Builders of radio-controlled cars, boats and aircraft need a standard-size digital servo: a small actuator that turns a linkage arm to the angle commanded by the receiver. Steering and control surfaces kick back hard, so the output must survive full stall and being driven into its end of travel. Users replace the arm themselves and expect it to fit the usual accessories.

We sell to a large maker of model kits, which reopens the price every year. This is a middle-priced product, so cost matters, but returns for stripped drives or loose steering cost us the contract. The servo works inside a closed model and need not be watertight.

We mould, machine, stamp, die cast, cut gears, heat treat and assemble electronics, and buy from the usual motor, bearing, fastener and cable suppliers.

| Item | Target or limit |
|---|---|
| Volume | 100,000 a year |
| Stall torque at 6 V | 1.03 N m |
| Speed at 6 V | 0.19 s per 60° |
| Travel | 164° for pulses of 800 to 2200 µs |
| Lasting linkage load | 2 kg at 16.5 mm radius |
| Free play at the arm | 1° at most |
| Supply | 4.8 to 6 V; 10.2 W at most |
| Panel cut-out | 41 x 20.5 mm |
| Mounting holes | 49.5 x 10 mm, for 4.5 mm grommets |
| Output axis | 9.85 mm from the hole pattern's middle, on its long centre line |
| Depth below mounting face | 31 mm at most |
| Height above it, with arm and screw | 23 mm at most |
| Output end | 25-tooth spline, 5.9 mm over teeth, M3 thread |
| Linkage holes in the arm | 1.5 mm |
| Lead | 250 mm or more; three-way 2.54 mm plug, supply in the middle |
| Mass | 60 g at most |
| Air temperature | -10 to +50 °C |

# The design

**What the output has to carry**

Stall torque on a link at 16.5 mm gives 1.03 / 0.0165 = 62 N sideways on the arm. The lasting load is 19.6 N × 16.5 mm = 0.32 N m, just under a third of stall. These two cases size the bearings, teeth and motor. The third case is the end stop, which must take full torque because a user can turn the arm past its commanded travel.

**A narrow window for the ratio**

The cut-out leaves about 17.3 mm between the side walls, so I take a 17 mm brushed motor, 17.8 mm long. It runs at 12,700 rpm unloaded and gives 6.8 mN m at the 1.76 A that the bridge and wiring pass. At 316°/s the ratio may be 241 at most. With four meshes at 90% each, torque asks for at least 1,030 / (6.8 × 0.656) = 231. I choose 10:50, 10:50, 10:35 and 12:32, which is 233:1.

Three meshes would have less friction. But with 2.67:1 at the output, the other two would need 9.35:1 each. A 94-tooth wheel at module 0.3 is 28 mm across, too wide for the case.

**Folding four meshes into the case**

Four meshes in a row need 11 + 9 + 9 + 9 = 38 mm between the end axes, while the output stands only 30 mm from the far wall. So the train folds back on itself. Gears 1 and 3 share a centre pin 11 mm from the output, and gear 2 turns above the motor, 9 mm further on. The first three meshes all have 9 mm centres.

The motor stands upright, so every gear is a spur gear. Lying lengthwise, it would need a bevel or crown gear. Gear 2 is hat-shaped and covers a turret on the deck. The turret encloses the motor pinion, carries gear 2's pin, and is open on one side so that gear 1 drops straight past it.

**Teeth that survive a stall**

The last mesh carries 1.03 N m / 8 mm = 129 N. On 4 mm of width at module 0.5 that is 65 MPa before the tooth-form factor, which multiplies it several times. Nylon teeth would fail, so the train is metal. The motor pinion and wheels 1 and 2 are brass. The three later pinions, wheel 3 and the output gear are 42CrMo4, hardened. Small pinions have a profile shift of +0.35 and their wheels -0.35, which strengthens the pinions and keeps the centre distances.

Each steel pinion's teeth run on through its wheel, turned down slightly, and key it. That needs no separate key, only a toothed hole broached in the wheel.

**Holding the shafts in plastic**

The linkage and the last mesh load the output together. With the link in the arm's outer hole, the upper bearing sees at most 62 × 18.25/8.85 + 137 × 2.7/8.85 = 170 N and the lower about 160 N, though not at once: together they carry some 250 N. Plain bushes at a friction of 0.12 would take 250 N × 0.12 × 3 mm = 90 N mm, nearly 9% of the torque. I use two 6 x 10 mm ball bearings, rated 218 N static. The lower one sits on a hollow boss, so the potentiometer's shaft passes up through it.

The compound gears run on 1.5 mm pins. The top of the centre pin carries 129 × 0.53 + 61 × 0.83 = 119 N. Brass bushes of 4.5 mm bring the pressure on the plastic down to 21 MPa. If the third pinion bears on the pin at its ends, the pin bends at 71 N × 3.9 mm / 0.331 mm³ = 840 MPa, so it is hardened bearing steel.

**Three shells and a short load path**

The case is glass-filled nylon, PA6-GF30, injection moulded. A die-cast middle would shed heat better, but adds mass and machining. The top shell holds the upper bearing and the mounting tabs, so the largest load reaches the panel without crossing a seam. The middle shell carries the motor, deck and sensor; the bottom is a cover. Four 2 x 30 mm screws pass through the lower shells and form their threads in the top one. Moulding asks for 0.5° of draft on most walls, and for bosses and ribs instead of solid sections.

**Knowing and limiting the angle**

A 5 kilohm potentiometer hangs under the deck on the output's axis. A magnetic sensor would not wear, but costs more. A small nylon key, tight in the gear and on the flatted shaft, removes play from the measurement.

A 2 mm coiled spring pin in the output gear meets ribs in the top case at ±90°, 8° beyond the commanded travel. It takes 1.03 N m / 5.4 mm = 191 N. Each rib has a round seat and a buttress in line with the blow.

**How the metal parts are made**

The wheels are turned, broached and hobbed, the pinions turned, bored and hobbed; the steel ones among them are then hardened. The output gear combines teeth, shaft, spline, flatted pocket and pin hole. Machining all that from bar at 100,000 a year means many set-ups, so it is metal injection moulded, then tapped and hardened, and only its two bearing seats are ground. Motor, bearings, pins, screws and potentiometer are bought.

**Electronics and wiring**

One board lies behind the motor, whose tags solder straight into it. A PET washer keeps the can off the copper. A microcontroller on 3.3 V drives an interlocked H-bridge. The potentiometer's lead has a small plug and a loop of slack, so the board is plugged in before it enters the case. The 300 mm supply lead leaves through a soft boot held in a notch of the cover.

**Building and opening it**

Pins, potentiometer and motor go into the middle case, then the board and boot. Gear 1 goes in before the lower bearing and the output gear, because its wheel runs beneath them. Gears 2 and 3 follow. Four tongues guide the top case before its bushes reach the pins. There is 0.15 mm of end play over the gears, so closing the case clamps nothing. Removing the arm and four screws gives access to the gears; replacing the motor means unsoldering the board and breaking the motor's adhesive.

**Check against the brief**

- **Torque:** 6.8 × 233 × 0.656 = 1.04 N m calculated; to be tested, as the margin is thin.
- **Speed:** 327°/s before friction against 316; to be tested. A shortfall in torque or speed calls for another motor, as the ratio has no room.
- **Travel:** met, 164° between commands.
- **Lasting load:** within a third of stall torque. It puts about 1 W of heat into the motor (0.55² A² × 3.16 ohm); to be tested. Full stall puts in 1.76² × 3.16 = 9.8 W; how long the motor stands that must be worked out, and the controller must cut it off in time.
- **Free play:** estimated at 0.9° against 1°; to be tested, and the teeth cut thicker if it is more. The last mesh alone gives 0.04/8 rad = 0.29°.
- **Supply:** 4.8 to 6 V suits the 3.3 V logic. Stall power is missed: 6 V × 1.76 A = 10.6 W against 10.2. Limiting the current would cost the torque target. Before release I have to ask the buyer whether 10.6 W at stall will do; if not, the motor must give its 6.8 mN m at 10.2 / 6 = 1.70 A without losing speed, and may cost more.
- **Cut-out:** met, 40.7 x 20 mm in 41 x 20.5. The boot reaches 5.5 mm beyond the end of the case and must be led through first.
- **Holes, output position and spline:** met: 49.5 x 10 mm with 4.6 mm holes, 9.85 mm off the middle, 25 teeth 5.9 mm across, M3.
- **Linkage holes:** met, 1.5 mm.
- **Depth and height:** met, 27.7 mm of 31 and 20.1 mm of 23, over screw heads.
- **Lead and plug:** met, 300 mm against 250; three ways at 2.54 mm, red in the middle.
- **Mass:** estimated at 54 g of the 60 allowed, with arm, screw and plug, 5 g over the nominal 49 g; to be weighed.
- **Temperature:** to be tested, for motor heat at +50 °C and stiff grease at -10 °C.
- **Volume:** the processes suit it. **Price:** not costed, which must be done before release.

The arm has linkage holes at 13.5 and 16.5 mm only, which costs users the shortest throws. A stall on a hole further in can overload the upper bearing: at 10.5 mm it would see 244 N. At 13.5 mm the bearing sees 76 × 18.25/8.85 + 42 = 199 N. That is only 9% under its rating, and meshes better than the assumed 90% would raise it, so the play after a stall at 13.5 mm has to be tested. Arms that users buy may have holes at 10.5 and 7.5 mm too. A stall at 7.5 mm puts 137 × 18.25/8.85 + 42 = 325 N on the bearing, half over its rating. That stays open: either a stronger upper bearing goes in, or I must ask the buyer whether such arms can be ruled out.

Other weak spots are not settled either. The stop's seats bear about 85 MPa on some 1.3 x 1.7 mm of nylon and need a stall test. Running into them at speed adds the rotor's momentum; I still have to calculate that blow, and enlarge the seats if it is too much. Wheel 2's brass teeth see an estimated 160 MPa, to be checked for fatigue; if they fall short, the wheel must be steel. The steel pinions' bores are reamed before hardening, so their distortion must be watched, and the bores honed if they close.

design.py (build123d, millimetres) builds the pieces and their assembly, and ends with product, the parts list, where each made piece names the folder of its shop programs. Its other words: bodies: what moves as one, the first standing still; joins: how the copies of a body hold; joints: a tree, each at 0 in the pose drawn; stops: copies that meet at the end of a range; couples: gears, screws, belts and cables; cables: drawn only; order: each copy with the way it comes from, and how far; show: about six seconds of the product at work; stands: false if it is held, hung or bolted down; mounted: what a wall, door or bench holds; yearly: how many are made in a year; spec: the ratings, loads, sizes and flows of such a product; drives: what moves each axis; tools: tool points with their payload. Part 1 of 2:

FILE: design.py
"""Standard-size digital servo with metal gears: 1.03 N m and 0.19 s per 60 deg at 6 V."""

from functools import cache
from math import acos, asin, cos, pi, radians, sin, sqrt, tan
from typing import NamedTuple

from build123d import *


# ---- Case. Heights count from the gear deck, which is the seam under the top case.
CASE_L, CASE_W, CASE_R = 40.7, 20, 0.8
COVER_H, MIDDLE_H, TOP_H = 3.8, 21.2, 14.4
DRAFT, BLEND, EDGE, SEAM = 0.5, 0.4, 0.2, 0.1
SLIP = 0.05  # play at a locating lip, a pilot or a thrust face
END_PLAY = 0.15  # over each gear stack and the output's shoulder, so that closing the case clamps nothing
ROOM = 0.2  # where sizes of several pieces add up

SCREW_X, SCREW_Y = 17.9, 7.6
SCREW_D, SCREW_L, SCREW_HEAD_D, SCREW_HEAD_H = 2, 30, 3.8, 1.66
SCREW_CLEAR, SCREW_PILOT, PILOT_DEPTH = 2.15, 1.7, {-SCREW_X: 9, SCREW_X: 7}
POST_R = 2.25  # corner posts round the screws
NOTCH, NOTCH_H, NOTCH_LEAN = 4.8, 1, 20  # corner notches for the screw heads
DECK_Z = SCREW_HEAD_H - NOTCH_H + COVER_H + MIDDLE_H  # the servo stands on its screw heads

# ---- Top case
TOP_WALL, ROOF_Z, ROOF_W = 1.2, 11.5, 15.4
END_Z, SHOULDER_Z, FAR_END_Z, PAD_Z = 9.8, 12.5, 8.3, 13
BEVEL_X, SLOPE_X = -16.4, 1.8
PAD_W, PAD_DRAFT = 17.9, 2
PLATE_X, PLATE_LEAN = -18.4, 20
WAVE_X, WAVE_DEPTH, WAVE_PITCH, GROOVE_W, PANEL_R = 0.3, 1.3, 8.2, 1, 0.5
NOSE_X, NOSE_R, NOSE_RUN, NOSE_DROP, NOSE_CROWN = 14.6, 41, 3.5, 4.6, 9
CONE_D, CONE_TOP_D, CONE_STEP_D, CONE_STEP_H, SHAFT_HOLE = 14.5, 10.6, 9.6, 0.15, 6.3
LABEL_X, LABEL_L, LABEL_W, LABEL_R, FILM = 7.65, 10.5, 16, 0.7, 0.1
BATCH_L, BATCH_W, BATCH_Z = 7.2, 10.8, -17.5
# Standard servo mounting: four holes on 49.5 x 10, for 4.5 mm grommets.
MOUNT_L, MOUNT_W, MOUNT_D, MOUNT_SLOT = 49.5, 10, 4.6, 2.6
TAB_L, TAB_W, TAB_R, TAB_Z, TAB_T = 55, 17.6, 0.9, 2, 2.5
TAB_RIB_L, TAB_RIB_W, TAB_RIB_H = 48.6, 1.8, 0.7

# ---- Middle case and bottom cover, inside
MIDDLE_WALL, DECK_T = 1.35, 1.8
LIP_T, DECK_LIP_H, COVER_LIP_H, LIP_DRAFT = 0.8, 1, 0.4, 2
GUIDE_L, GUIDE_T, GUIDE_H = 4, 1.1, 2.6  # tongues that find the top case before its bushes reach the pins
COVER_WALL, COVER_FLOOR, COVER_DRAFT, COVER_EDGE = 1.25, 1.1, 3, 0.3
COVER_BEVEL_H, COVER_BEVEL = 1.3, 15
RIB_T, CRADLE_H, CRADLE_X, GLUE_GAP = 1.1, 9, 5, 0.1
LEDGE_X, LEDGE_Y = (-13.5, -3), 7.7


# ---- Gear train: 50/10 x 50/10 x 35/10 x 32/12 = 233 to 1
class Gear(NamedTuple):
    module: float
    teeth: int
    shift: float
    z0: float
    z1: float

    @property
    def pitch_d(self):
        return self.module * self.teeth

    @property
    def tip_d(self):
        return self.pitch_d + 2 * self.module * (1 + self.shift)

    @property
    def root_d(self):
        return self.tip_d - 4.5 * self.module

    @property
    def seat_d(self):
        """A pinion's teeth are turned down to this where they key its wheel."""
        return self.pitch_d + 1.2 * self.module

    @property
    def hole_d(self):
        """Across the inner teeth of the wheel that sits on this pinion."""
        return self.pitch_d - 0.5 * self.module

    @property
    def mouth_d(self):
        """The countersink of that wheel's hole, which clears the corner of the seat."""
        return self.seat_d + ROOM

    @property
    def width(self):
        return self.z1 - self.z0


PRESSURE_ANGLE, SHIFT, BACKLASH = 20, 0.35, 0.02
MOTOR_PINION = Gear(0.3, 10, SHIFT, 0.1, 1.8)
WHEEL_1 = Gear(0.3, 50, -SHIFT, 0.4, 1.4)
PINION_1 = Gear(0.3, 10, SHIFT, WHEEL_1.z0, 3.55)
WHEEL_2 = Gear(0.3, 50, -SHIFT, 1.7, 3.3)
PINION_2 = Gear(0.4, 10, SHIFT, 5, 10)
WHEEL_3 = Gear(0.4, 35, -SHIFT, 8, PINION_2.z1)
PINION_3 = Gear(0.5, 12, SHIFT, PINION_1.z1 + SLIP, WHEEL_3.z1)
OUTPUT_GEAR = Gear(0.5, 32, -SHIFT, 3.65, 7.65)
HAT_D, HAT_BORE, HAT_CROWN = 9.2, 7.4, 1.8
PRESS = 0.02  # of a bearing on its nylon spigot and a pin in its bush; twice this for a bearing or a bush in its nylon pocket
KEYED_PRESS = {PINION_1: 0.04, PINION_2: 0.04, PINION_3: 0.02}  # of a pinion's teeth in their wheel; the hardened wheel takes less than the brass ones
SEAT_LEAD, MOUTH_ANGLE = 0.15, 120  # lead-in of the gears' seats and bores, and the countersink of a wheel's hole

OUTPUT_X = -9.85
CENTRE_X = OUTPUT_X + (OUTPUT_GEAR.pitch_d + PINION_3.pitch_d) / 2
MOTOR_X = CENTRE_X + (WHEEL_1.pitch_d + MOTOR_PINION.pitch_d) / 2

# The pins are pressed in below and slip into the top case; the moulds are tuned to hold the seats' spacing to 0.02.
PIN_D, LONG_PIN_L, SHORT_PIN_L, PIN_TOP = 1.5, 13, 9, 11.75
GEAR_BORE = 1.52
# Brass bushes spread the pins' loads: at stall the centre pin's 119 N presses on the top case with 21 MPa
BUSH_D, BUSH_BOSS_D, BUSH_LEAD, PIN_RELIEF_D = 4.5, 6.7, 0.2, 2
TOP_BUSH_Z, TOP_BUSH_L, TOP_BUSH_BORE = PINION_3.z1 + END_PLAY, 1.6, 1.51
DECK_BUSH_Z, DECK_BUSH_BORE = -1, PIN_D - PRESS
DECK_BUSH_L = PINION_1.z0 - SLIP - DECK_BUSH_Z
TURRET_D, TURRET_BORE, TURRET_ROOF, TURRET_DRAFT = 6.6, 4.6, 2.2, 3
TURRET_BOSS_D, TURRET_SOCKET = 3.6, PIN_D - PRESS / 2  # carries 20 N at stall, none of it toward wheel 1
STOP_D, STOP_L, STOP_R, STOP_DEPTH, STOP_ANGLE = 2, 5, 5.4, 2.7, 90
STOP_BORE, STOP_RIB_T, STOP_RIB_Z = 1, 1.6, OUTPUT_GEAR.z1 + 0.4
STOP_FACE, BUTTRESS_L = 0.4, 5
TRAVEL = 82  # each way, for pulses of 800 to 2200 microseconds


# ---- Output shaft and its bearings
class Bearing(NamedTuple):
    bore: float
    outside: float
    width: float
    land: float  # outside of the inner ring
    z: float


# Both are rated 218 N static. Stalled against the horn's outer hole, the upper carries 170 N at most and the lower 160 N.
UPPER = Bearing(6, 10, 3, 7.1, 10.3)
LOWER = Bearing(6, 10, 2.5, 7.1, 1.7)
RELIEF, RING_LAND, LEAD_IN = 0.15, 0.6, 0.3
HUB_D, HUB_TOP, SKIRT_D = 6.9, UPPER.z - END_PLAY, 11.8
# Each bearing is pressed into or onto its case and slides on the output gear, so that no press goes through the balls.
NICKEL = 0.003
SHAFT_D = UPPER.bore - 0.006 - 2 * NICKEL  # g5 when plated
POCKET_D = LOWER.outside + 0.004 + 2 * NICKEL  # H6 when plated
KEY_D, KEY_FLAT, KEY_H, KEY_CORNER, KEY_Z = 5, 1.7, 2.7, 0.5, LOWER.z + LOWER.width + RELIEF
KEY_GRIP, KEY_PRESS = 0.04, 0.02  # of the key in the gear's pocket, and on the potentiometer's shaft
KEY_FLUTE_D, KEY_FLUTE_DEPTH, KEY_FLUTES, KEY_FLUTE_ARC = 1, 0.15, 3, 120
# Standard 25-tooth servo spline, 5.9 over the teeth, tapped M3.
SPLINE_TEETH, SPLINE_D, SPLINE_ROOT, SPLINE_Z, SHAFT_TOP = 25, 5.9, 5.3, 14.7, 18.4
HORN_THREAD, HORN_PITCH, THREAD_DEPTH, THREAD_MOUTH, DRILL_DEPTH, DRILL_POINT = 3, 0.5, 6, 3.3, 7.5, 118
HORN_PRESS = 0.03  # of the spline in the horn, all along its draft; a thumb starts it and the screw draws it home

# ---- Horn. Its heights count from the end of the shaft.
ARM_L, ARM_W, ARM_TIP_R, ARM_STRAIGHT, ARM_FILLET = 19.3, 8, 2.4, 7.6, 1.8
ARM_Z, ARM_T = 0.8, 2
LINK_D, LINK_FIRST, LINK_PITCH, LINK_COUNT = 1.5, 13.5, 3, 2
HORN_HUB_D, SOCKET_DEPTH, HORN_WEB, HORN_HOLE = 8.6, 3.5, 1.6, 3.2
WELL_D, RING_D, RING_H = 5.4, 7.1, 0.55
RECESS_D, RECESS_DEPTH, HORN_RIBS, HORN_RIB_T = 9, 1, 8, 0.45
HORN_SCREW_L, HORN_HEAD_D, HORN_HEAD_H, HORN_SCREW_TURN = 6, 5, 2.1, 20

# ---- Motor, potentiometer and board
MOTOR_D, MOTOR_L, MOTOR_SHAFT, MOTOR_BUSH, MOTOR_BUSH_H = 17, 17.8, 1.5, 5, 1.2
REAR_BUSH, REAR_BUSH_H, MOTOR_TAG_Y, MOTOR_TAG_L = 4, 0.8, 5.5, 1.8
PEG_X, PEG_D, PEG_H = 5, 1.6, 1.2  # a peg under the deck enters the hole in the motor's face: the motor goes in one way only, true to 0.6 deg
INSULATOR_T, INSULATOR_HOLE = 0.25, 1.5
POT_Z, POT_L, POT_W, POT_H, POT_EAR_T = -6.8, 11, 9.4, 5, 0.6
POT_SHAFT, POT_FLAT, POT_BUSH, POT_BUSH_H, POT_BORE = 3, 1, 5, 2.5, 3.3
POT_SCREW_Y, POT_SCREW_D, POT_SCREW_L, POT_PILOT, POT_BOSS = 6.6, 1.7, 6, 1.4, 3.6
POT_TAG_X, POT_TAG_L, POT_LEAD = -4.5, 2, 0.3
PITCH = 2.54  # of the plug, the wire pads and the potentiometer's tags
BOARD_X, BOARD_L, BOARD_W, BOARD_T = 1, 35, 17, 0.8
BOARD_TOP = -DECK_T - MOTOR_L - INSULATOR_T
BOARD_Z = BOARD_TOP - BOARD_T  # just clear of the cover's lips
BOARD_NOTCH_X, BOARD_NOTCH_Y, BOARD_R, BOARD_HOLE, TAG_HOLE, WIRE_HOLE = 15.4, 5.1, 1, 4.6, 1.3, 0.9
LEAD_PAD_X = -11.2
# JST SH top-entry socket and its plug, three ways at 1 mm, for the potentiometer's lead.
SOCKET_X, SOCKET_L, SOCKET_W, SOCKET_H, SOCKET_FLOOR, SOCKET_PITCH = -1, 2.9, 5, 4.25, 1.3, 1
SENSOR_PLUG_L, SENSOR_PLUG_W, SENSOR_PLUG_H, SENSOR_KEY, SENSOR_CELL, SENSOR_CELL_H = 2, 4, 5, 0.4, 0.7, 2
SENSOR_GRIP = 0.04  # the plug's friction lock, drawn as an even interference
SLACK_R, SLACK_Z = 1.9, -7.5  # 31 mm of lead lie in a loop beside the potentiometer, so that the board is plugged outside the case

# ---- Boot, lead and plug. The boot's lengths count outward from the cover's inner wall.
CORE_D, WIRE_D = 1.2, 0.6
NECK_W, NECK_H, BOOT_SQUEEZE = 5.4, COVER_H - COVER_FLOOR, 0.3  # the cover squeezes the neck onto the lead
FLANGE_W, FLANGE_T = 7.6, 1
COLLAR_X, COLLAR_T, COLLAR_W, COLLAR_H = 1.9, 1, 6.9, 3.9
BOOT_L, BOOT_ROOT = 6.9, (5.9, 2.9)
BOOT_TIP = (4.8, 2.4)
# Universal servo plug: three sockets for 0.64 mm square pins at 2.54.
PLUG_L, PLUG_W, PLUG_T, PLUG_BACK_L, PLUG_BACK_T = 14.5, 7.9, 2.5, 4, 2.9
CELL, CONTACT_L, HEADER_PIN = 1.7, 11, 0.64
LEAD_L, PLUG_X = 300, -84
LOOP_R = (LEAD_L + PLUG_X + CASE_L / 2) / (1 + 1.5 * pi)  # the lead runs straight out, then lies in three quarters of a circle


def lean(height, angle=DRAFT):
    """How far a drafted wall moves over its height."""
    return height * tan(radians(angle))


BOTTOM_L, BOTTOM_W = CASE_L - 2 * lean(MIDDLE_H), CASE_W - 2 * lean(MIDDLE_H)
BOOT_X, BOOT_Z = COVER_WALL - BOTTOM_L / 2, -MIDDLE_H - NECK_H / 2
CORNERS = [(x * SCREW_X, y * SCREW_Y) for x in (-1, 1) for y in (-1, 1)]
STAND = (Align.CENTER, Align.CENTER, Align.MIN)
HANG = (Align.CENTER, Align.CENTER, Align.MAX)


def level(z):
    return Plane.XY.offset(z)


def polar(radius, angle):
    return radius * cos(angle), radius * sin(angle)


def drafted(plan, height, angle=DRAFT):
    """A level sketch drawn up, or down, with walls that lean in."""
    way = Vector(0, 0, 1 if height > 0 else -1)
    walls = []
    for face in plan.faces():
        prism = Solid.extrude(face, way * abs(height))
        sides = [f for f in prism.faces() if abs(f.normal_at().Z) < 0.5]
        walls.append(prism.draft(sides, Plane(face.center(), z_dir=way), angle))
    return walls


# ---------------------------------------------------------------- Sketches
def room_plan(z, wall, post_r, blend=BLEND):
    """The inside of a shell: a rectangle less the four screw posts."""
    with BuildSketch(level(z)) as plan:
        Rectangle(CASE_L - 2 * wall, CASE_W - 2 * wall)
        with GridLocations(2 * (SCREW_X + POST_R), 2 * (SCREW_Y + POST_R), 2, 2):
            RectangleRounded(2 * (POST_R + post_r), 2 * (POST_R + post_r), post_r, mode=Mode.SUBTRACT)
        fillet(plan.vertices().filter_by(lambda v: min(CASE_L / 2 - abs(v.X), CASE_W / 2 - abs(v.Y)) < wall + 0.01), blend)
    return plan.sketch


def wave_plan(z, x, far_x):
    """A level area right across the top case, from its wavy edge at x to far_x; two of them overlap in the groove."""
    rise = [(x - WAVE_DEPTH * (k % 2), k * WAVE_PITCH / 2) for k in range(-2, 3)]
    with BuildSketch(level(z)) as plan:
        with BuildLine():
            Spline(rise, tangents=[(0, 1)] * len(rise))
            Polyline(rise[-1], (x, CASE_W), (far_x, CASE_W), (far_x, -CASE_W), (x, -CASE_W), rise[0])
        make_face()
    return plan.sketch


def half_tooth(gear, diameter):
    """Half the angle that an involute tooth takes at a diameter."""
    alpha = radians(PRESSURE_ANGLE)
    there = acos(min(1, gear.pitch_d * cos(alpha) / diameter))
    thickness = gear.module * (pi / 2 + 2 * gear.shift * tan(alpha)) - BACKLASH
    return thickness / gear.pitch_d + tan(alpha) - alpha - tan(there) + there


def gear_plan(gear, z=0):
    """Involute teeth with rounded roots, the first on +X."""
    start = max(gear.root_d + 0.7 * gear.module, gear.pitch_d * cos(radians(PRESSURE_ANGLE)))
    flank = [start + (gear.tip_d - start) * (k / 4) ** 1.5 for k in range(5)]
    step, foot = 2 * pi / gear.teeth, half_tooth(gear, start)
    with BuildSketch(level(z)) as plan:
        with BuildLine():
            for a in (k * step for k in range(gear.teeth)):
                up, down = ([polar(d / 2, a + side * half_tooth(gear, d)) for d in flank] for side in (-1, 1))
                Spline(up)
                ThreePointArc(up[-1], polar(gear.tip_d / 2, a), down[-1])
                Spline(down)
                ThreePointArc(down[0], polar(gear.root_d / 2, a + step / 2), polar(start / 2, a + step - foot))
        make_face()
    return plan.sketch


def keyed_hole(pinion):
    """Corners of the toothed hole that grips a pinion's turned-down teeth."""
    press = KEYED_PRESS[pinion]
    inner, outer = pinion.hole_d, pinion.seat_d - press
    corners = ((inner, -1), (outer, -1), (outer, 1), (inner, 1))
    return [polar(d / 2, 2 * pi * k / pinion.teeth + side * (half_tooth(pinion, d) - press / d)) for k in range(pinion.teeth) for d, side in corners]


def spline_plan(z, play=0):
    """The output's serration, with flat crests and roots."""
    step = 2 * pi / SPLINE_TEETH
    corners = ((SPLINE_ROOT, -0.42), (SPLINE_D, -0.12), (SPLINE_D, 0.12), (SPLINE_ROOT, 0.42))
    with BuildSketch(level(z)) as plan:
        Polygon([polar((d + play) / 2, (k + t) * step) for k in range(SPLINE_TEETH) for d, t in corners], align=None)
    return plan.sketch


def spline(z, press=0):
    """The drafted spline from its foot at z; it has its nominal size halfway up."""
    length = SHAFT_TOP - SPLINE_Z
    return drafted(spline_plan(z, lean(length) - press), length)


def d_plan(z, diameter, flat, corner=0):
    """A circle with one flat, toward +X."""
    with BuildSketch(level(z)) as plan:
        Circle(diameter / 2)
        with Locations((flat, 0)):
            Rectangle(diameter, diameter, align=(Align.MIN, Align.CENTER), mode=Mode.SUBTRACT)
        if corner:
            fillet(plan.vertices().group_by(Axis.X)[-1], corner)
    return plan.sketch


# ---------------------------------------------------------------- Case
def shoulder_profile(inset):
    """Side view of the top case's body: bevel, shoulder and long slope."""
    end = CASE_L / 2
    with BuildSketch(Plane.XZ) as profile:
        Polygon((-end, -5), (end, -5), (end, FAR_END_Z), (SLOPE_X, SHOULDER_Z), (BEVEL_X, SHOULDER_Z), (-end, END_Z), align=None)
        if inset:
            offset(amount=-inset, kind=Kind.INTERSECTION)
    return profile.sketch


def top_panels():
    """The plate round the output and the label pad with its rounded nose, a wavy groove between them."""
    foot_z = PAD_Z - NOSE_DROP
    with BuildPart() as panels:
        with BuildSketch(Plane.XZ):
            with BuildLine():
                RadiusArc((NOSE_X, PAD_Z), (NOSE_X + NOSE_RUN, foot_z), NOSE_CROWN)
                Polyline((NOSE_X + NOSE_RUN, foot_z), (NOSE_X - NOSE_R, foot_z), (NOSE_X - NOSE_R, PAD_Z), (NOSE_X, PAD_Z))
            make_face()
        revolve(axis=Axis((NOSE_X - NOSE_R, 0, 0), (0, 0, 1)))
        with BuildSketch(Plane.YZ):
            with Locations((0, foot_z)):
                Trapezoid(PAD_W + 2 * lean(NOSE_DROP, PAD_DRAFT), NOSE_DROP, 90 - PAD_DRAFT, align=(Align.CENTER, Align.MIN))
        extrude(amount=CASE_L, both=True, mode=Mode.INTERSECT)
        split(bisect_by=Plane((PLATE_X, 0, PAD_Z), z_dir=(cos(radians(PLATE_LEAN)), 0, -sin(radians(PLATE_LEAN)))))
        extrude(wave_plan(SHOULDER_Z, WAVE_X, CASE_L) & wave_plan(SHOULDER_Z, WAVE_X + GROOVE_W, -CASE_L), amount=1, dir=(0, 0, 1), mode=Mode.SUBTRACT)
        fillet(panels.edges(Select.LAST).filter_by(lambda e: e.length < 1 and SHOULDER_Z + EDGE < e.center().Z < PAD_Z - EDGE and abs(e.center().Y) > PAD_W / 2), PANEL_R)
        fillet(panels.edges().filter_by(lambda e: e.bounding_box().min.Z > PAD_Z - 0.01 or e.bounding_box().max.Z > PAD_Z - 0.01 and e.length > 1), 0.12)
    return panels.part


def tabs():
    """Both mounting tabs, with their slotted holes and the rib between."""
    with BuildSketch(level(TAB_Z)) as plan:
        RectangleRounded(TAB_L, TAB_W, TAB_R)
        with GridLocations(MOUNT_L, MOUNT_W, 2, 2):
            Circle(MOUNT_D / 2, mode=Mode.SUBTRACT)
        with GridLocations(TAB_L, MOUNT_W, 2, 2):
            Rectangle(TAB_L - MOUNT_L, MOUNT_SLOT, mode=Mode.SUBTRACT)
    with BuildPart() as plate:
        add(drafted(plan.sketch, TAB_T))
        fillet(plate.edges().group_by(Axis.Z)[-1], EDGE)
        with BuildSketch(level(TAB_Z + TAB_T)):
            SlotOverall(TAB_RIB_L, TAB_RIB_W)
        extrude(amount=TAB_RIB_H)
        fillet(plate.edges().group_by(Axis.Z)[-1], 1.5 * EDGE)
    return plate.part


def top_room():
    """The room for the gears: full width under the shoulders, narrower under the panels."""
    with BuildPart() as vault:
        with BuildSketch(Plane.XZ):
            Polygon((BEVEL_X + 1, 5), (NOSE_X + 0.7, 5), (NOSE_X + 0.7, FAR_END_Z + 1.3), (NOSE_X - 1, ROOF_Z), (BEVEL_X + 1, ROOF_Z), align=None)
        extrude(amount=CASE_W, both=True)
        with BuildSketch(level(5)):
            Rectangle(CASE_L, ROOF_W)
        extrude(amount=ROOF_Z, taper=DRAFT, mode=Mode.INTERSECT)
    with BuildPart() as room:
        extrude(shoulder_profile(TOP_WALL), amount=CASE_W, both=True)
        add(vault.part)
        add(drafted(room_plan(0, TOP_WALL, POST_R), PAD_Z), mode=Mode.INTERSECT)
    return room.part


def bush_pocket(depth, pin_depth):
    """From its mouth along +Z: lead-in, seat, a shoulder for the bush, and room for the pin's end."""
    r = BUSH_D / 2 - PRESS
    with BuildPart() as pocket:
        with BuildSketch(Plane.XZ):
            Polygon((0, 0), (r + BUSH_LEAD, 0), (r, BUSH_LEAD), (r, depth), (PIN_RELIEF_D / 2, depth), (PIN_RELIEF_D / 2, pin_depth), (0, pin_depth), align=None)
        revolve(axis=Axis.Z)
    return pocket.part


@cache
def make_top_case():
    """Origin: the middle of the rim."""
    with BuildPart() as case:
        # Body, widest at the underside of the tabs
        with BuildSketch(level(TAB_Z)) as outline:
            RectangleRounded(CASE_L, CASE_W, CASE_R)
        extrude(amount=PAD_Z, taper=DRAFT)
        extrude(outline.sketch, amount=-TAB_Z, taper=DRAFT)
        chamfer(case.edges().group_by(Axis.Z)[0], SEAM)
        extrude(shoulder_profile(0), amount=CASE_W, both=True, mode=Mode.INTERSECT)
        fillet(case.edges().filter_by(lambda e: e.bounding_box().min.Z > FAR_END_Z - 0.5), EDGE)
        add(top_panels())
        with BuildSketch(level(PAD_Z)):
            with Locations((LABEL_X, 0)):
                RectangleRounded(LABEL_L + 2 * FILM, LABEL_W + 2 * FILM, LABEL_R + FILM)
        extrude(amount=-FILM, mode=Mode.SUBTRACT)
        # Conical boss over the upper bearing
        with Locations((OUTPUT_X, 0, PAD_Z)):
            Cone(CONE_D / 2, CONE_TOP_D / 2, TOP_H - CONE_STEP_H - PAD_Z, align=STAND)
            Cylinder(CONE_STEP_D / 2, TOP_H - PAD_Z, align=STAND)
        add(tabs())
        # Gear room, bearing housing, and the bosses of both bushes with a rib that ties them to it
        add(top_room(), mode=Mode.SUBTRACT)
        with Locations((OUTPUT_X, 0, UPPER.z)):
            Cylinder(UPPER.outside / 2 + TOP_WALL, SHOULDER_Z - UPPER.z - 0.5, align=STAND)
        with Locations((OUTPUT_X, 0, UPPER.z + ROOM)):
            Box(MOTOR_X - OUTPUT_X, RIB_T, PIN_TOP - UPPER.z - ROOM, align=(Align.MIN, Align.CENTER, Align.MIN))
        with Locations((CENTRE_X, 0, TOP_BUSH_Z), (MOTOR_X, 0, TOP_BUSH_Z)):
            Cylinder(BUSH_BOSS_D / 2, TOP_BUSH_L, align=STAND)
            add(bush_pocket(TOP_BUSH_L, PIN_TOP + ROOM - TOP_BUSH_Z), mode=Mode.SUBTRACT)
        # Two stops for the output gear's pin: a rib to the wall, a buttress in line with the blow, and a round seat
        with BuildSketch(level(PIN_TOP), mode=Mode.PRIVATE) as stops:
            with Locations((OUTPUT_X + STOP_FACE, 0)):
                Rectangle(STOP_RIB_T + STOP_FACE, PAD_W, align=(Align.MIN, Align.CENTER))
                with GridLocations(0, UPPER.outside + STOP_RIB_T, 1, 2):
                    Rectangle(BUTTRESS_L, STOP_RIB_T, align=(Align.MIN, Align.CENTER))
        add(drafted(stops.sketch, STOP_RIB_Z - PIN_TOP))
        with Locations(*[(OUTPUT_X - SLIP, side * STOP_R, STOP_RIB_Z) for side in (-1, 1)]):
            Cone(STOP_D / 2 + SLIP + lean(UPPER.z - STOP_RIB_Z), STOP_D / 2 + SLIP, UPPER.z - STOP_RIB_Z, align=STAND, mode=Mode.SUBTRACT)
        with Locations((OUTPUT_X, 0, STOP_RIB_Z)):
            Cone(UPPER.outside / 2 + 2 * SLIP, UPPER.outside / 2 + SLIP, UPPER.z - STOP_RIB_Z, align=STAND, mode=Mode.SUBTRACT)
        with BuildSketch(Plane.XZ):
            with Locations((OUTPUT_X, UPPER.z)):
                r, w = UPPER.outside / 2 - PRESS, UPPER.width
                Polygon((0, 0), (r + LEAD_IN, 0), (r, LEAD_IN), (r, w), (r - RING_LAND, w), (r - RING_LAND, w + RELIEF), (SHAFT_HOLE / 2, w + RELIEF),
                        (SHAFT_HOLE / 2, TOP_H), (0, TOP_H), align=None)
        revolve(axis=Axis((OUTPUT_X, 0, 0), (0, 0, 1)), mode=Mode.SUBTRACT)
        # Pilot holes for the case screws
        for x, y in CORNERS:
            with Locations((x, y)):
                Cone(SCREW_PILOT / 2, SCREW_PILOT / 2 - lean(PILOT_DEPTH[x]), PILOT_DEPTH[x], align=STAND, mode=Mode.SUBTRACT)
                Cone(SCREW_CLEAR / 2, SCREW_PILOT / 2 - SLIP, LEAD_IN, align=STAND, mode=Mode.SUBTRACT)
    return case.part


def turret():
    """Stands over the motor pinion and carries the short pin; it is open toward wheel 1, which passes it straight down."""
    top = PINION_2.z0 - SLIP
    with BuildPart() as tower:
        Cone(TURRET_D / 2, TURRET_D / 2 - lean(top, 1), top - 1.5, align=STAND)
        with Locations((CENTRE_X - MOTOR_X, 0, 0)):
            Cone(WHEEL_1.tip_d / 2 + 0.25, WHEEL_1.tip_d / 2 + 0.35, top, align=STAND, mode=Mode.SUBTRACT)
        with Locations((0, 0, TURRET_ROOF)):
            Cone(TURRET_BOSS_D / 2 + lean(top - TURRET_ROOF), TURRET_BOSS_D / 2, top - TURRET_ROOF, align=STAND)
        with Locations((CENTRE_X - MOTOR_X, 0, TURRET_ROOF)):
            Cone(WHEEL_1.tip_d / 2 + SLIP, WHEEL_1.tip_d / 2 + SLIP + lean(top - TURRET_ROOF), top - TURRET_ROOF, align=STAND, mode=Mode.SUBTRACT)
        with Locations((0, 0, top)):
            Cylinder(TURRET_SOCKET / 2, top - PIN_TOP + SHORT_PIN_L, align=HANG, mode=Mode.SUBTRACT)
            Cone(TURRET_SOCKET / 2, TURRET_SOCKET / 2 + SEAT_LEAD, 2 * SEAT_LEAD, align=HANG, mode=Mode.SUBTRACT)
    return tower.part


def spigot():
    """Carries the lower bearing's inner ring on a shoulder that is cut back for wheel 1."""
    r, top = (LOWER.bore + PRESS) / 2, LOWER.z + LOWER.width - RELIEF
    with BuildPart() as post:
        with BuildSketch(Plane.XZ):
            Polygon((0, 0), (LOWER.land / 2, 0), (LOWER.land / 2 - SLIP, LOWER.z), (r, LOWER.z), (r, top - LEAD_IN), (r - LEAD_IN / 2, top), (0, top), align=None)
        revolve(axis=Axis.Z)
        with Locations((CENTRE_X - OUTPUT_X, 0, 0)):
            Cone(WHEEL_1.tip_d / 2 + ROOM, WHEEL_1.tip_d / 2 + ROOM + lean(LOWER.z), LOWER.z, align=STAND, mode=Mode.SUBTRACT)
    return post.part


def guides():
    """Four tongues on the lip, beside the output and between the wheels, with a lead-in."""
    outside = CASE_W / 2 - TOP_WALL - SLIP
    with BuildSketch() as plan:
        with Locations((OUTPUT_X, 0), ((CENTRE_X + MOTOR_X) / 2, 0)):
            with GridLocations(0, 2 * outside - GUIDE_T, 1, 2):
                Rectangle(GUIDE_L, GUIDE_T)
    with BuildPart() as tongues:
        add(drafted(plan.sketch, GUIDE_H, LIP_DRAFT))
        chamfer(tongues.edges().group_by(Axis.Z)[-1].filter_by(lambda e: abs(e.center().Y) > outside - GUIDE_T / 4), LEAD_IN)
    return tongues.part


def motor_cradle():
    """A curved wall that holds the motor against the two far posts."""
    r = MOTOR_D / 2 + GLUE_GAP
    with BuildSketch(level(-DECK_T)) as plan:
        Circle(r + RIB_T)
        with Locations((-CRADLE_X, 0)):
            Rectangle(CASE_L, CASE_L, align=(Align.MIN, Align.CENTER), mode=Mode.SUBTRACT)
            Rectangle(RIB_T, CASE_W - MIDDLE_WALL, align=(Align.MAX, Align.CENTER))
        Circle(r, mode=Mode.SUBTRACT)
    return plan.sketch.moved(Location((MOTOR_X, 0, 0)))


@cache
def make_middle_case():
    """Origin: the middle of the gear deck."""
    with BuildPart() as case:
        with BuildSketch():
            RectangleRounded(CASE_L, CASE_W, CASE_R)
        extrude(amount=-MIDDLE_H, taper=DRAFT)
        chamfer(case.edges().group_by(Axis.Z)[0], SEAM)
        depth = MIDDLE_H - DECK_T
        add(drafted(room_plan(-MIDDLE_H, MIDDLE_WALL - lean(depth), POST_R - lean(depth), BLEND + lean(depth)), depth), mode=Mode.SUBTRACT)
        fillet(case.edges(Select.LAST).group_by(Axis.Z)[-1], 0.3)
        # Under the deck: motor cradle and peg, potentiometer seat and ledges for the board
        add(drafted(motor_cradle(), -CRADLE_H))
        with Locations((MOTOR_X + PEG_X, 0, -DECK_T)):
            Cylinder(PEG_D / 2 - SLIP, PEG_H, align=HANG)
        chamfer(case.edges(Select.LAST).group_by(Axis.Z)[0], LEAD_IN)
        with BuildSketch(level(-DECK_T), mode=Mode.PRIVATE) as seat:
            with Locations((OUTPUT_X, 0)):
                Circle(POT_BUSH / 2 + 1)
                Rectangle(RIB_T, 2 * POT_SCREW_Y)
                with GridLocations(0, 2 * POT_SCREW_Y, 1, 2):
                    Circle(POT_BOSS / 2)
                with GridLocations(0, POT_SCREW_Y + CASE_W / 2 - MIDDLE_WALL / 2, 1, 2):
                    Rectangle(POT_BOSS, CASE_W / 2 - MIDDLE_WALL / 2 - POT_SCREW_Y)
                Circle(POT_BUSH / 2 + SLIP, mode=Mode.SUBTRACT)
        add(drafted(seat.sketch, POT_Z + DECK_T))
        with Locations(*[(OUTPUT_X, side * POT_SCREW_Y, POT_Z) for side in (-1, 1)]):
            Cone(POT_PILOT / 2 + lean(POT_SCREW_L), POT_PILOT / 2, POT_SCREW_L, align=STAND, mode=Mode.SUBTRACT)
        with BuildSketch(level(-DECK_T)):
            with Locations(*[(x, 0) for x in LEDGE_X]):
                Rectangle(RIB_T + 0.1, CASE_W - MIDDLE_WALL)
            Rectangle(CASE_L, 2 * LEDGE_Y, mode=Mode.SUBTRACT)
        extrude(amount=BOARD_TOP + DECK_T, taper=DRAFT)
        # On the deck: locating lip and guides, bearing spigot, boss of the bush and turret
        lip = room_plan(0, TOP_WALL + SLIP, POST_R + SLIP) - room_plan(0, TOP_WALL + SLIP + LIP_T, POST_R + SLIP + LIP_T, EDGE)
        add(drafted(lip, DECK_LIP_H, LIP_DRAFT))
        add(guides())
        with Locations((OUTPUT_X, 0, 0)):
            add(spigot())
        with Locations((OUTPUT_X, 0, -DECK_T)):
            bore_l = DECK_T + LOWER.z + LOWER.width - RELIEF
            Cone(POT_BORE / 2 + lean(bore_l), POT_BORE / 2, bore_l, align=STAND, mode=Mode.SUBTRACT)
        boss_h = PINION_1.z0 - ROOM
        with Locations(Plane((CENTRE_X, 0, boss_h), z_dir=(0, 0, -1))):
            Cylinder(BUSH_BOSS_D / 2, boss_h, align=STAND)
            add(bush_pocket(boss_h - DECK_BUSH_Z, boss_h - PIN_TOP + LONG_PIN_L), mode=Mode.SUBTRACT)
        with Locations((MOTOR_X, 0, 0)):
            add(turret())
        add(turret_core(), mode=Mode.SUBTRACT)
        with Locations(*CORNERS):
            Cone(SCREW_CLEAR / 2 + lean(MIDDLE_H), SCREW_CLEAR / 2, MIDDLE_H, align=HANG, mode=Mode.SUBTRACT)
    return case.part


def turret_core():
    """The pilot for the motor's bush and the room for its pinion."""
    r, pilot = TURRET_BORE / 2, MOTOR_BUSH / 2 + SLIP / 2
    step = MOTOR_BUSH_H + 0.1 - DECK_T
    with BuildPart() as core:
        with BuildSketch(Plane.XZ):
            with Locations((MOTOR_X, 0)):
                Polygon((0, -DECK_T), (pilot + LEAD_IN, -DECK_T), (pilot, LEAD_IN - DECK_T), (pilot, step), (r, step), (r - lean(TURRET_ROOF - step, TURRET_DRAFT), TURRET_ROOF),
                        (0, TURRET_ROOF), align=None)
        revolve(axis=Axis((MOTOR_X, 0, 0), (0, 0, 1)))
    return core.part


@cache
def make_bottom_cover():
    """Origin: the middle of the rim."""
    with BuildPart() as cover:
        with BuildSketch():
            RectangleRounded(BOTTOM_L, BOTTOM_W, CASE_R - lean(MIDDLE_H))
        extrude(amount=COVER_BEVEL_H - COVER_H, taper=COVER_DRAFT)
        extrude(cover.faces().sort_by(Axis.Z)[0], amount=COVER_BEVEL_H, taper=COVER_BEVEL)
        fillet(cover.edges().group_by(Axis.Z)[0], SEAM)
        with BuildSketch(level(-COVER_H)):
            with GridLocations(CASE_L, CASE_W, 2, 2):
                RectangleRounded(2 * NOTCH, 2 * NOTCH, SCREW_HEAD_D / 2)
        extrude(amount=NOTCH_H, taper=NOTCH_LEAN, mode=Mode.SUBTRACT)
        # Tray, the lips that locate it and back the board, and the notch for the boot
        add(drafted(room_plan(0, COVER_WALL + lean(MIDDLE_H), POST_R + 1), COVER_FLOOR - COVER_H), mode=Mode.SUBTRACT)
        fillet(cover.edges(Select.LAST).group_by(Axis.Z)[0], COVER_EDGE)
        inner = lean(MIDDLE_H - DECK_T) - SLIP
        lip_l, lip_y = 2 * (SCREW_X - POST_R + inner), CASE_W / 2 - MIDDLE_WALL + inner
        with BuildSketch(level(COVER_FLOOR - COVER_H)) as lips:
            with GridLocations(0, 2 * lip_y - LIP_T, 1, 2):
                Rectangle(lip_l, LIP_T)
            # Their outer corners follow the blends beside the middle case's posts
            fillet(lips.vertices().filter_by(lambda v: abs(v.Y) > lip_y - LIP_T / 2), BLEND + inner)
        extrude(amount=COVER_H - COVER_FLOOR + COVER_LIP_H, taper=DRAFT)
        with Locations((-BOTTOM_L / 2, 0, 0)):
            Box(3 * COVER_WALL, NECK_W, NECK_H, align=HANG, mode=Mode.SUBTRACT)
        with Locations(*CORNERS):
            Cylinder(SCREW_CLEAR / 2 + SLIP, COVER_H, align=HANG, mode=Mode.SUBTRACT)
    return cover.part


def film(length, width, corner):
    with BuildPart() as sheet:
        with BuildSketch():
            RectangleRounded(length, width, corner)
        extrude(amount=FILM)
    return sheet.part


def make_type_label():
    return film(LABEL_L, LABEL_W, LABEL_R)


def make_batch_label():
    return film(BATCH_L, BATCH_W, LABEL_R)


@cache
def make_boot():
    """Origin: on the lead's axis at the cover's inner wall; it points to -X."""
    def across(x):
        return Plane.YZ.offset(-x)

    with BuildPart() as boot:
        with BuildSketch(across(-FLANGE_T)):
            RectangleRounded(FLANGE_W, NECK_H, 0.4)
        extrude(amount=-FLANGE_T)
        with BuildSketch(across(0)):
            RectangleRounded(NECK_W + BOOT_SQUEEZE, NECK_H + BOOT_SQUEEZE, 0.3)
        extrude(amount=-COVER_WALL)
        with BuildSketch(across(COVER_WALL)):
            RectangleRounded(COLLAR_W - 0.7, COLLAR_H - 0.6, 0.5)
        extrude(amount=COVER_WALL - COLLAR_X - 0.2)
        with BuildSketch(across(COLLAR_X + COLLAR_T - 0.1)):
            RectangleRounded(*BOOT_ROOT, 0.3)
        with BuildSketch(across(BOOT_L)):
            RectangleRounded(*BOOT_TIP, 0.3)
        loft(ruled=True)
        with BuildPart():
            with Locations((-COLLAR_X - COLLAR_T / 2, 0, 0)):
                collar = Box(COLLAR_T, COLLAR_W, COLLAR_H)
            fillet(collar.edges(), 0.35)
        with BuildSketch(across(-FLANGE_T)):
            SlotOverall(3 * CORE_D, CORE_D)
        extrude(amount=-BOOT_L - FLANGE_T, mode=Mode.SUBTRACT)
    return boot.part


# ---------------------------------------------------------------- Gears; the origin of each lies under its teeth
def pinion(gear, seat_l, on_top=False):
    """A pinion that runs on a pin, its teeth turned down at one end, where they key the wheel."""
    r, (end, way) = gear.seat_d / 2, (gear.width, -1) if on_top else (0, 1)
    with BuildPart() as part:
        extrude(gear_plan(gear), amount=gear.width)
        with BuildSketch(Plane.XZ):
            Polygon([(x, end + way * z) for x, z in ((r - SEAT_LEAD, 0), (r, SEAT_LEAD), (r, seat_l), (gear.tip_d, seat_l), (gear.tip_d, 0))], align=None)
        revolve(axis=Axis.Z, mode=Mode.SUBTRACT)
        Cylinder(GEAR_BORE / 2, gear.width, align=STAND, mode=Mode.SUBTRACT)
        chamfer(part.edges(Select.LAST).filter_by(GeomType.CIRCLE), SEAT_LEAD)
    return part.part


def mouth(pinion, z, way):
    """The countersink that leads a pinion into its wheel, from the face at z that looks up (way 1) or down."""
    r = pinion.mouth_d / 2
    with BuildPart() as sink:
        with BuildSketch(Plane.XZ):
            Polygon((0, z), (r, z), (0, z - way * r / tan(radians(MOUTH_ANGLE / 2))), align=None)
        revolve(axis=Axis.Z)
    return sink.part


def flat_wheel(gear, keyed_to, way):
    with BuildPart() as part:
        extrude(gear_plan(gear), amount=gear.width)
        with BuildSketch():
            Polygon(keyed_hole(keyed_to), align=None)
        extrude(amount=gear.width, mode=Mode.SUBTRACT)
        add(mouth(keyed_to, gear.width if way > 0 else 0, way), mode=Mode.SUBTRACT)
    return part.part


@cache
def make_motor_pinion():
    with BuildPart() as part:
        extrude(gear_plan(MOTOR_PINION), amount=MOTOR_PINION.width)
        Cylinder((MOTOR_SHAFT - SLIP) / 2, MOTOR_PINION.width, align=STAND, mode=Mode.SUBTRACT)
    return part.part


@cache
def make_wheel_1():
    return flat_wheel(WHEEL_1, PINION_1, way=1)


@cache
def make_pinion_1():
    return pinion(PINION_1, WHEEL_1.width)


@cache
def make_wheel_2():
    """Hat-shaped, so that it covers the turret."""
    under_crown = PINION_2.z0 - WHEEL_2.z0
    with BuildPart() as part:
        extrude(gear_plan(WHEEL_2), amount=WHEEL_2.width)
        Cylinder(HAT_D / 2, under_crown + HAT_CROWN, align=STAND)
        chamfer(part.edges().group_by(Axis.Z)[-1], LEAD_IN)
        Cylinder(HAT_BORE / 2, under_crown, align=STAND, mode=Mode.SUBTRACT)
        with BuildSketch(level(under_crown)):
            Polygon(keyed_hole(PINION_2), align=None)
        extrude(amount=HAT_CROWN, mode=Mode.SUBTRACT)
        add(mouth(PINION_2, under_crown + HAT_CROWN, 1), mode=Mode.SUBTRACT)
    return part.part


@cache
def make_pinion_2():
    return pinion(PINION_2, HAT_CROWN)


@cache
def make_wheel_3():
    return flat_wheel(WHEEL_3, PINION_3, way=-1)


@cache
def make_pinion_3():
    return pinion(PINION_3, WHEEL_3.width, on_top=True)


def bush(length, bore, way):
    """Origin: its lower face. It is pressed upward (way 1) or downward into its pocket."""
    with BuildPart() as part:
        Cylinder(BUSH_D / 2, length, align=STAND)
        chamfer(part.edges().sort_by(Axis.Z)[-1 if way > 0 else 0], SEAT_LEAD)
        Cylinder(bore / 2, length, align=STAND, mode=Mode.SUBTRACT)
        chamfer(part.edges(Select.LAST).filter_by(GeomType.CIRCLE), SEAT_LEAD)
    return part.part


@cache
def make_deck_bush():
    return bush(DECK_BUSH_L, DECK_BUSH_BORE, way=-1)


@cache
def make_top_bush():
    return bush(TOP_BUSH_L, TOP_BUSH_BORE, way=1)


def output_body(stock=0):
    """Gear, shaft and spline as they are moulded; stock lies on both bearing seats, for grinding."""
    gear, pocket_top = OUTPUT_GEAR, LOWER.z + LOWER.width
    seat, pocket = SHAFT_D / 2 + stock, POCKET_D / 2 - stock
    draft = lean(SPLINE_Z - HUB_TOP) if stock else 0
    with BuildPart() as part:
        extrude(gear_plan(gear, gear.z0), amount=gear.width)
        with BuildSketch(Plane.XZ):
            Polygon((0, LOWER.z), (SKIRT_D / 2, LOWER.z), (SKIRT_D / 2, gear.z1), (HUB_D / 2 + lean(HUB_TOP - gear.z1), gear.z1), (HUB_D / 2, HUB_TOP),
                    (seat + draft, HUB_TOP), (seat, SPLINE_Z - LEAD_IN), (SPLINE_D / 2 + SLIP / 2, SPLINE_Z), (0, SPLINE_Z), align=None)
        revolve(axis=Axis.Z)
        with BuildPart():
            add(spline(SPLINE_Z))
            with Locations((0, 0, SHAFT_TOP)):
                Cone(SPLINE_ROOT / 2 + 4, SPLINE_ROOT / 2 - SLIP, 4, align=HANG, mode=Mode.INTERSECT)
        # Pocket for the lower bearing, above it the one for the key, and the stop pin's hole
        with BuildSketch(Plane.XZ):
            land = POCKET_D / 2 - RING_LAND
            Polygon((0, LOWER.z), (POCKET_D / 2 + LEAD_IN, LOWER.z), (pocket, LOWER.z + LEAD_IN + stock), (pocket, pocket_top), (land, pocket_top), (land, KEY_Z), (0, KEY_Z), align=None)
        revolve(axis=Axis.Z, mode=Mode.SUBTRACT)
        extrude(d_plan(KEY_Z, KEY_D, KEY_FLAT, KEY_CORNER), amount=KEY_H, mode=Mode.SUBTRACT)
        chamfer(part.edges(Select.LAST).group_by(Axis.Z)[0], LEAD_IN)
        with Locations((-STOP_R, 0, gear.z1)):
            Cylinder(STOP_D / 2, STOP_DEPTH, align=HANG, mode=Mode.SUBTRACT)
        chamfer(part.edges(Select.LAST).group_by(Axis.Z)[-1], SEAT_LEAD)
    return part.part


@cache
def make_output_gear():
    """Gear and shaft in one. Origin: on its axis at the level of the deck."""
    r = (HORN_THREAD - HORN_PITCH) / 2
    with BuildPart() as part:
        add(output_body())
        with Locations((0, 0, SHAFT_TOP)):
            CounterSinkHole(HORN_THREAD / 2, THREAD_MOUTH / 2, THREAD_DEPTH, counter_sink_angle=90)
            Cylinder(r, DRILL_DEPTH, align=HANG, mode=Mode.SUBTRACT)
        with Locations((0, 0, SHAFT_TOP - DRILL_DEPTH)):
            Cone(0, r, r / tan(radians(DRILL_POINT / 2)), align=HANG, mode=Mode.SUBTRACT)
    return part.part


@cache
def make_key():
    """Couples the potentiometer's flatted shaft to the output gear, one way only and without play."""
    with BuildPart() as key:
        extrude(d_plan(0, KEY_D + KEY_GRIP, KEY_FLAT + KEY_GRIP / 2, KEY_CORNER), amount=KEY_H)
        chamfer(key.edges().group_by(Axis.Z)[-1], EDGE)
        # Flutes take the nylon that the press displaces, and let the air out of the pocket
        with PolarLocations((KEY_D + KEY_FLUTE_D) / 2 - KEY_FLUTE_DEPTH, KEY_FLUTES, 180 - KEY_FLUTE_ARC / 2, KEY_FLUTE_ARC, endpoint=True):
            Cylinder(KEY_FLUTE_D / 2, KEY_H, align=STAND, mode=Mode.SUBTRACT)
        # The hole's lead-in turns the shaft's flat into line
        extrude(d_plan(0, POT_SHAFT - KEY_PRESS, POT_FLAT - KEY_PRESS / 2), amount=KEY_H, mode=Mode.SUBTRACT)
        chamfer(key.edges(Select.LAST).group_by(Axis.Z)[0], POT_LEAD)
    return key.part


# ---------------------------------------------------------------- Horn
@cache
def make_horn():
    """Origin: on its axis, where it bears on the end of the shaft."""
    top, tip = ARM_Z + ARM_T, ARM_L - ARM_TIP_R
    run, rise = tip - ARM_STRAIGHT, ARM_W / 2
    slope = acos(ARM_TIP_R / sqrt(run**2 + rise**2)) + asin(rise / sqrt(run**2 + rise**2))
    edge = (tip - ARM_TIP_R * cos(slope), ARM_TIP_R * sin(slope))
    with BuildSketch() as arm:
        with BuildLine():
            Polyline(edge, (ARM_STRAIGHT, rise), (0, rise), (0, -rise), (ARM_STRAIGHT, -rise), (edge[0], -edge[1]))
            ThreePointArc((edge[0], -edge[1]), (ARM_L, 0), edge)
        make_face()
    with BuildPart() as horn:
        with BuildSketch(level(ARM_Z)) as cross:
            with PolarLocations(0, 4):
                add(arm.sketch)
            fillet(cross.vertices().sort_by_distance((0, 0, 0))[:4], ARM_FILLET)
        extrude(amount=ARM_T, taper=1)
        chamfer(horn.edges().group_by(Axis.Z)[-1], 0.1)
        with Locations((0, 0, ARM_Z)):
            Cone(HORN_HUB_D / 2 - lean(SOCKET_DEPTH + ARM_Z, 1), HORN_HUB_D / 2, SOCKET_DEPTH + ARM_Z, align=HANG)
        fillet(horn.edges(Select.LAST).filter_by(GeomType.CIRCLE).group_by(Axis.Z)[-1], BLEND)
        with PolarLocations(LINK_FIRST + LINK_PITCH * (LINK_COUNT - 1) / 2, 4):
            with GridLocations(LINK_PITCH, 0, LINK_COUNT, 1):
                Cylinder(LINK_D / 2, top, align=STAND, mode=Mode.SUBTRACT)
        # Ribbed recess and the ring round the screw's head
        with Locations((0, 0, top - RECESS_DEPTH)):
            Cylinder(RECESS_D / 2, RECESS_DEPTH, align=STAND, mode=Mode.SUBTRACT)
            Cylinder(RING_D / 2, RECESS_DEPTH + RING_H, align=STAND)
        with BuildPart(mode=Mode.PRIVATE) as rib:
            with BuildSketch(Plane.XZ):
                Polygon((WELL_D / 2, ARM_Z), (RECESS_D / 2 + 0.1, ARM_Z), (RECESS_D / 2 + 0.1, top), (RING_D / 2 - 0.1, top + RING_H), (WELL_D / 2, top + RING_H), align=None)
            extrude(amount=HORN_RIB_T / 2, both=True)
        with PolarLocations(0, HORN_RIBS):
            add(rib.part)
        with Locations((0, 0, HORN_WEB)):
            Cylinder(WELL_D / 2, top, align=STAND, mode=Mode.SUBTRACT)
        Cylinder(HORN_HOLE / 2, top, align=STAND, mode=Mode.SUBTRACT)
        # Spline socket with its lead-in
        add(spline(SPLINE_Z - SHAFT_TOP, HORN_PRESS), mode=Mode.SUBTRACT)
        with Locations((0, 0, -SOCKET_DEPTH)):
            Cone(SPLINE_D / 2 + 0.2, SPLINE_ROOT / 2 - 0.1, 0.6, align=STAND, mode=Mode.SUBTRACT)
    return horn.part


# ---------------------------------------------------------------- Bought parts
def pan_screw(diameter, length, head_d, head_h, point):
    """Origin: under the head; the shank points to -Z."""
    r, rim = diameter / 2, head_h / 2
    with BuildPart() as screw:
        with BuildSketch(Plane.XZ):
            with BuildLine():
                Polyline((0.33 * head_d, head_h), (0, head_h), (0, -length), (r - point / 2, -length), (r, point - length), (r, 0), (head_d / 2, 0), (head_d / 2, rim))
                TangentArc((head_d / 2, rim), (0.33 * head_d, head_h), tangent=(0, 1))
            make_face()
        revolve(axis=Axis.Z)
        with BuildSketch(Plane.XZ) as wing:
            Polygon((-0.36 * head_d, head_h), (-0.1 * head_d, 0.2 * head_h), (0.1 * head_d, 0.2 * head_h), (0.36 * head_d, head_h), align=None)
        for turn in (0, 90):
            extrude(wing.sketch.rotate(Axis.Z, turn), amount=0.09 * head_d, both=True, mode=Mode.SUBTRACT)
        with Locations((0, 0, head_h)):
            Cone(0.08 * head_d, 0.25 * head_d, 0.8 * head_h, align=HANG, mode=Mode.SUBTRACT)
    return screw.part


def make_case_screw():
    return pan_screw(SCREW_D, SCREW_L, SCREW_HEAD_D, SCREW_HEAD_H, 0.8 * SCREW_D)


def make_pot_screw():
    return pan_screw(POT_SCREW_D, POT_SCREW_L, 3.2, 1.4, 0.8 * POT_SCREW_D)


def make_horn_screw():
    return pan_screw(HORN_THREAD, HORN_SCREW_L, HORN_HEAD_D, HORN_HEAD_H, HORN_PITCH)


def make_pin(diameter, length):
    with BuildPart() as pin:
        Cylinder(diameter / 2, length, align=STAND)
        chamfer(pin.edges().filter_by(GeomType.CIRCLE), diameter / 10)
    return pin.part

def make_stop_pin():
    """Coiled spring pin, 2.2 across when free; it is drawn as fitted and as a plain tube."""
    with BuildPart() as pin:
        add(make_pin(STOP_D, STOP_L))
        Cylinder(STOP_BORE / 2, STOP_L, align=STAND, mode=Mode.SUBTRACT)
    return pin.part


def make_inner_ring(bearing):
    with BuildPart() as ring:
        Cylinder(bearing.land / 2, bearing.width, align=STAND)
        Cylinder(bearing.bore / 2, bearing.width, align=STAND, mode=Mode.SUBTRACT)
        chamfer(ring.edges().filter_by(GeomType.CIRCLE).group_by(SortBy.RADIUS)[0], 0.1)
    return ring.part


def make_outer_ring(bearing):
    """Its balls, cage and any shields are drawn in one with it."""
    with BuildPart() as ring:
        Cylinder(bearing.outside / 2, bearing.width, align=STAND)
        chamfer(ring.edges().filter_by(GeomType.CIRCLE), 0.1)
        Cylinder(bearing.land / 2 + 0.03, bearing.width, align=STAND, mode=Mode.SUBTRACT)
        with Locations((0, 0, 0), (0, 0, bearing.width)):
            Cylinder(bearing.outside / 2 - 0.5, 0.3, mode=Mode.SUBTRACT)
    return ring.part


def make_motor():
    """Can, magnets and brush cap. Origin: the middle of the front face."""
    with BuildPart() as can:
        Cylinder(MOTOR_D / 2, MOTOR_L, align=HANG)
        fillet(can.edges().group_by(Axis.Z)[-1], 0.6)
        fillet(can.edges().group_by(Axis.Z)[0], 0.3)
        with Locations((PEG_X, 0, 0)):
            Cylinder(PEG_D / 2, 2 * PEG_H, align=HANG, mode=Mode.SUBTRACT)
        Cylinder(MOTOR_BUSH / 2, MOTOR_BUSH_H, align=STAND)
        with Locations((0, 0, -MOTOR_L)):
            Cylinder(REAR_BUSH / 2, REAR_BUSH_H, align=HANG)
            with GridLocations(0, 2 * MOTOR_TAG_Y, 1, 2):
                Box(1, 0.3, MOTOR_TAG_L, align=HANG)
        with Locations((0, 0, -MOTOR_L / 2)):
            Cylinder(MOTOR_D / 2 - 2.4, MOTOR_L - 2, mode=Mode.SUBTRACT)
        Cylinder(MOTOR_SHAFT / 2 + 0.02, 3 * MOTOR_L, mode=Mode.SUBTRACT)
    return can.part


def make_rotor():
    """Shaft and wound armature; the knurl under the pinion is drawn plain."""
    with BuildPart() as rotor:
        with Locations((0, 0, DECK_T + MOTOR_PINION.z1)):
            Cylinder(MOTOR_SHAFT / 2, DECK_T + MOTOR_PINION.z1 + MOTOR_L + REAR_BUSH_H - 0.2, align=HANG)
        chamfer(rotor.edges().group_by(Axis.Z)[-1], 0.15)
        with Locations((0, 0, -MOTOR_L / 2)):
            Cylinder(2, MOTOR_L - 2.1)
        with Locations((0, 0, 1.5 - MOTOR_L / 2)):
            Cylinder(MOTOR_D / 2 - 2.7, MOTOR_L / 2)
    return rotor.part


def make_pot():
    """Origin: the middle of its mounting face."""
    with BuildPart() as pot:
        with BuildSketch():
            RectangleRounded(POT_L, POT_W, 1)
        extrude(amount=-POT_H)
        with BuildSketch():
            SlotCenterToCenter(2 * POT_SCREW_Y, POT_BOSS - 0.2, rotation=90)
            with GridLocations(0, 2 * POT_SCREW_Y, 1, 2):
                Circle(POT_SCREW_D / 2 + 0.1, mode=Mode.SUBTRACT)
        extrude(amount=-POT_EAR_T)
        Cylinder(POT_BUSH / 2, POT_BUSH_H, align=STAND)
        chamfer(pot.edges().group_by(Axis.Z)[-1], LEAD_IN)
        with Locations((POT_TAG_X, 0, -POT_H)):
            with GridLocations(0, PITCH, 1, 3):
                Box(0.3, 0.9, POT_TAG_L, align=HANG)
        with Locations((0, 0, -POT_H / 2)):
            Cylinder(POT_SHAFT / 2 + 0.02, POT_H + POT_BUSH_H, align=STAND, mode=Mode.SUBTRACT)
            Cylinder(POT_W / 2 - 1, 1.6, mode=Mode.SUBTRACT)
    return pot.part


def make_pot_shaft():
    """Flatted shaft and wiper disc."""
    with BuildPart() as shaft:
        with Locations((0, 0, -POT_H / 2)):
            Cylinder(POT_SHAFT / 2, KEY_Z - ROOM - POT_Z + POT_H / 2, align=STAND)
            Cylinder(POT_W / 2 - 1.2, 1.5)
        extrude(d_plan(KEY_Z - ROOM - POT_Z, POT_SHAFT, POT_FLAT), amount=KEY_H - 0.1)
        chamfer(shaft.edges().group_by(Axis.Z)[-1], POT_LEAD)
    return shaft.part


def sensor_plug_plan(z, grip=0):
    """The plug's section; two ribs on one side key it."""
    with BuildSketch(level(z)) as plan:
        Rectangle(SENSOR_PLUG_L + grip, SENSOR_PLUG_W + grip)
        with Locations((SENSOR_PLUG_L / 2, 0)):
            Rectangle(2 * SENSOR_KEY, SENSOR_PLUG_W - 2 * SENSOR_KEY, mode=Mode.SUBTRACT)
    return plan.sketch


def make_sensor_socket():
    """Origin: the middle of its foot. Its three pins are left out."""
    with BuildPart() as socket:
        Box(SOCKET_L, SOCKET_W, SOCKET_H, align=STAND)
        extrude(sensor_plug_plan(SOCKET_FLOOR), amount=SOCKET_H, mode=Mode.SUBTRACT)
        chamfer(socket.edges(Select.LAST).group_by(Axis.Z)[-1], SEAT_LEAD)
    return socket.part


def make_sensor_plug():
    """Origin: the middle of its tip. The crimped contacts are drawn in one with it."""
    with BuildPart() as plug:
        extrude(sensor_plug_plan(0, SENSOR_GRIP), amount=SENSOR_PLUG_H)
        with Locations((0, 0, SENSOR_PLUG_H)):
            Box(SOCKET_L, SOCKET_W, SENSOR_CELL_H / 2, align=HANG)
            with GridLocations(0, SOCKET_PITCH, 1, 3):
                Box(SENSOR_CELL, SENSOR_CELL, SENSOR_CELL_H, align=HANG, mode=Mode.SUBTRACT)
    return plug.part


def make_plug():
    """Origin: the middle of the face that the lead enters; it points to +X."""
    along = (Align.MIN, Align.CENTER, Align.CENTER)
    with BuildPart() as plug:
        Box(PLUG_L, PLUG_W, PLUG_T, align=along)
        chamfer(plug.edges().filter_by(Axis.X).group_by(Axis.Z)[0], 0.5)
        Box(PLUG_BACK_L, PLUG_W, PLUG_BACK_T, align=along)
        with GridLocations(0, PITCH, 1, 3):
            Box(PLUG_L - 1, CELL, CELL, align=along, mode=Mode.SUBTRACT)
            Box(PLUG_L, HEADER_PIN + 0.3, HEADER_PIN + 0.3, align=along, mode=Mode.SUBTRACT)
        # Each contact's latch is a tongue in a window
        with BuildSketch():
            with Locations((PLUG_BACK_L, 0)):
                with GridLocations(0, PITCH, 1, 3):
                    Rectangle(5.5, CELL, align=(Align.MIN, Align.CENTER))
                    Rectangle(4.5, CELL - 0.6, align=(Align.MIN, Align.CENTER), mode=Mode.SUBTRACT)
        extrude(amount=PLUG_T, mode=Mode.SUBTRACT)
    return plug.part


def make_contact():
    """Crimp barrel and box socket. Origin: the barrel's mouth."""
    along = (Align.MIN, Align.CENTER, Align.CENTER)
    with BuildPart() as contact:
        Box(CONTACT_L, CELL, CELL, align=along)
        Box(CONTACT_L / 3, CORE_D + 0.1, CORE_D + 0.1, align=along, mode=Mode.SUBTRACT)
        with Locations((CONTACT_L / 2, 0, 0)):
            Box(CONTACT_L / 2, HEADER_PIN, HEADER_PIN, align=along, mode=Mode.SUBTRACT)
    return contact.part


# ---------------------------------------------------------------- Board
def board_plan():
    with BuildSketch() as plan:
        with Locations((BOARD_X, 0)):
            Rectangle(BOARD_L, BOARD_W)
        with GridLocations(2 * BOARD_NOTCH_X + BOARD_W, 2 * BOARD_NOTCH_Y + BOARD_W, 2, 2):
            Rectangle(BOARD_W, BOARD_W, mode=Mode.SUBTRACT)
        fillet(plan.vertices(), BOARD_R / 2)
    return plan.sketch


def make_board():
    """Controller and H-bridge. Origin: the underside, below the middle of the case."""
    with BuildPart() as board:
        extrude(board_plan(), amount=BOARD_T)
        with BuildSketch():
            with Locations((MOTOR_X, 0)):
                Circle(BOARD_HOLE / 2)
                with GridLocations(0, 2 * MOTOR_TAG_Y, 1, 2):
                    Circle(TAG_HOLE / 2)
            with Locations((LEAD_PAD_X, 0)):
                with GridLocations(0, PITCH, 1, 3):
                    Circle(WIRE_HOLE / 2)
        extrude(amount=BOARD_T, mode=Mode.SUBTRACT)
    return board.part


def make_insulator():
    """Self-adhesive washer that keeps the motor's can off the board's copper."""
    with BuildPart() as washer:
        with BuildSketch():
            Circle(MOTOR_D / 2)
            Circle(BOARD_HOLE / 2, mode=Mode.SUBTRACT)
            with GridLocations(0, 2 * MOTOR_TAG_Y, 1, 2):
                Circle(INSULATOR_HOLE / 2, mode=Mode.SUBTRACT)
        extrude(amount=INSULATOR_T)
    return washer.part
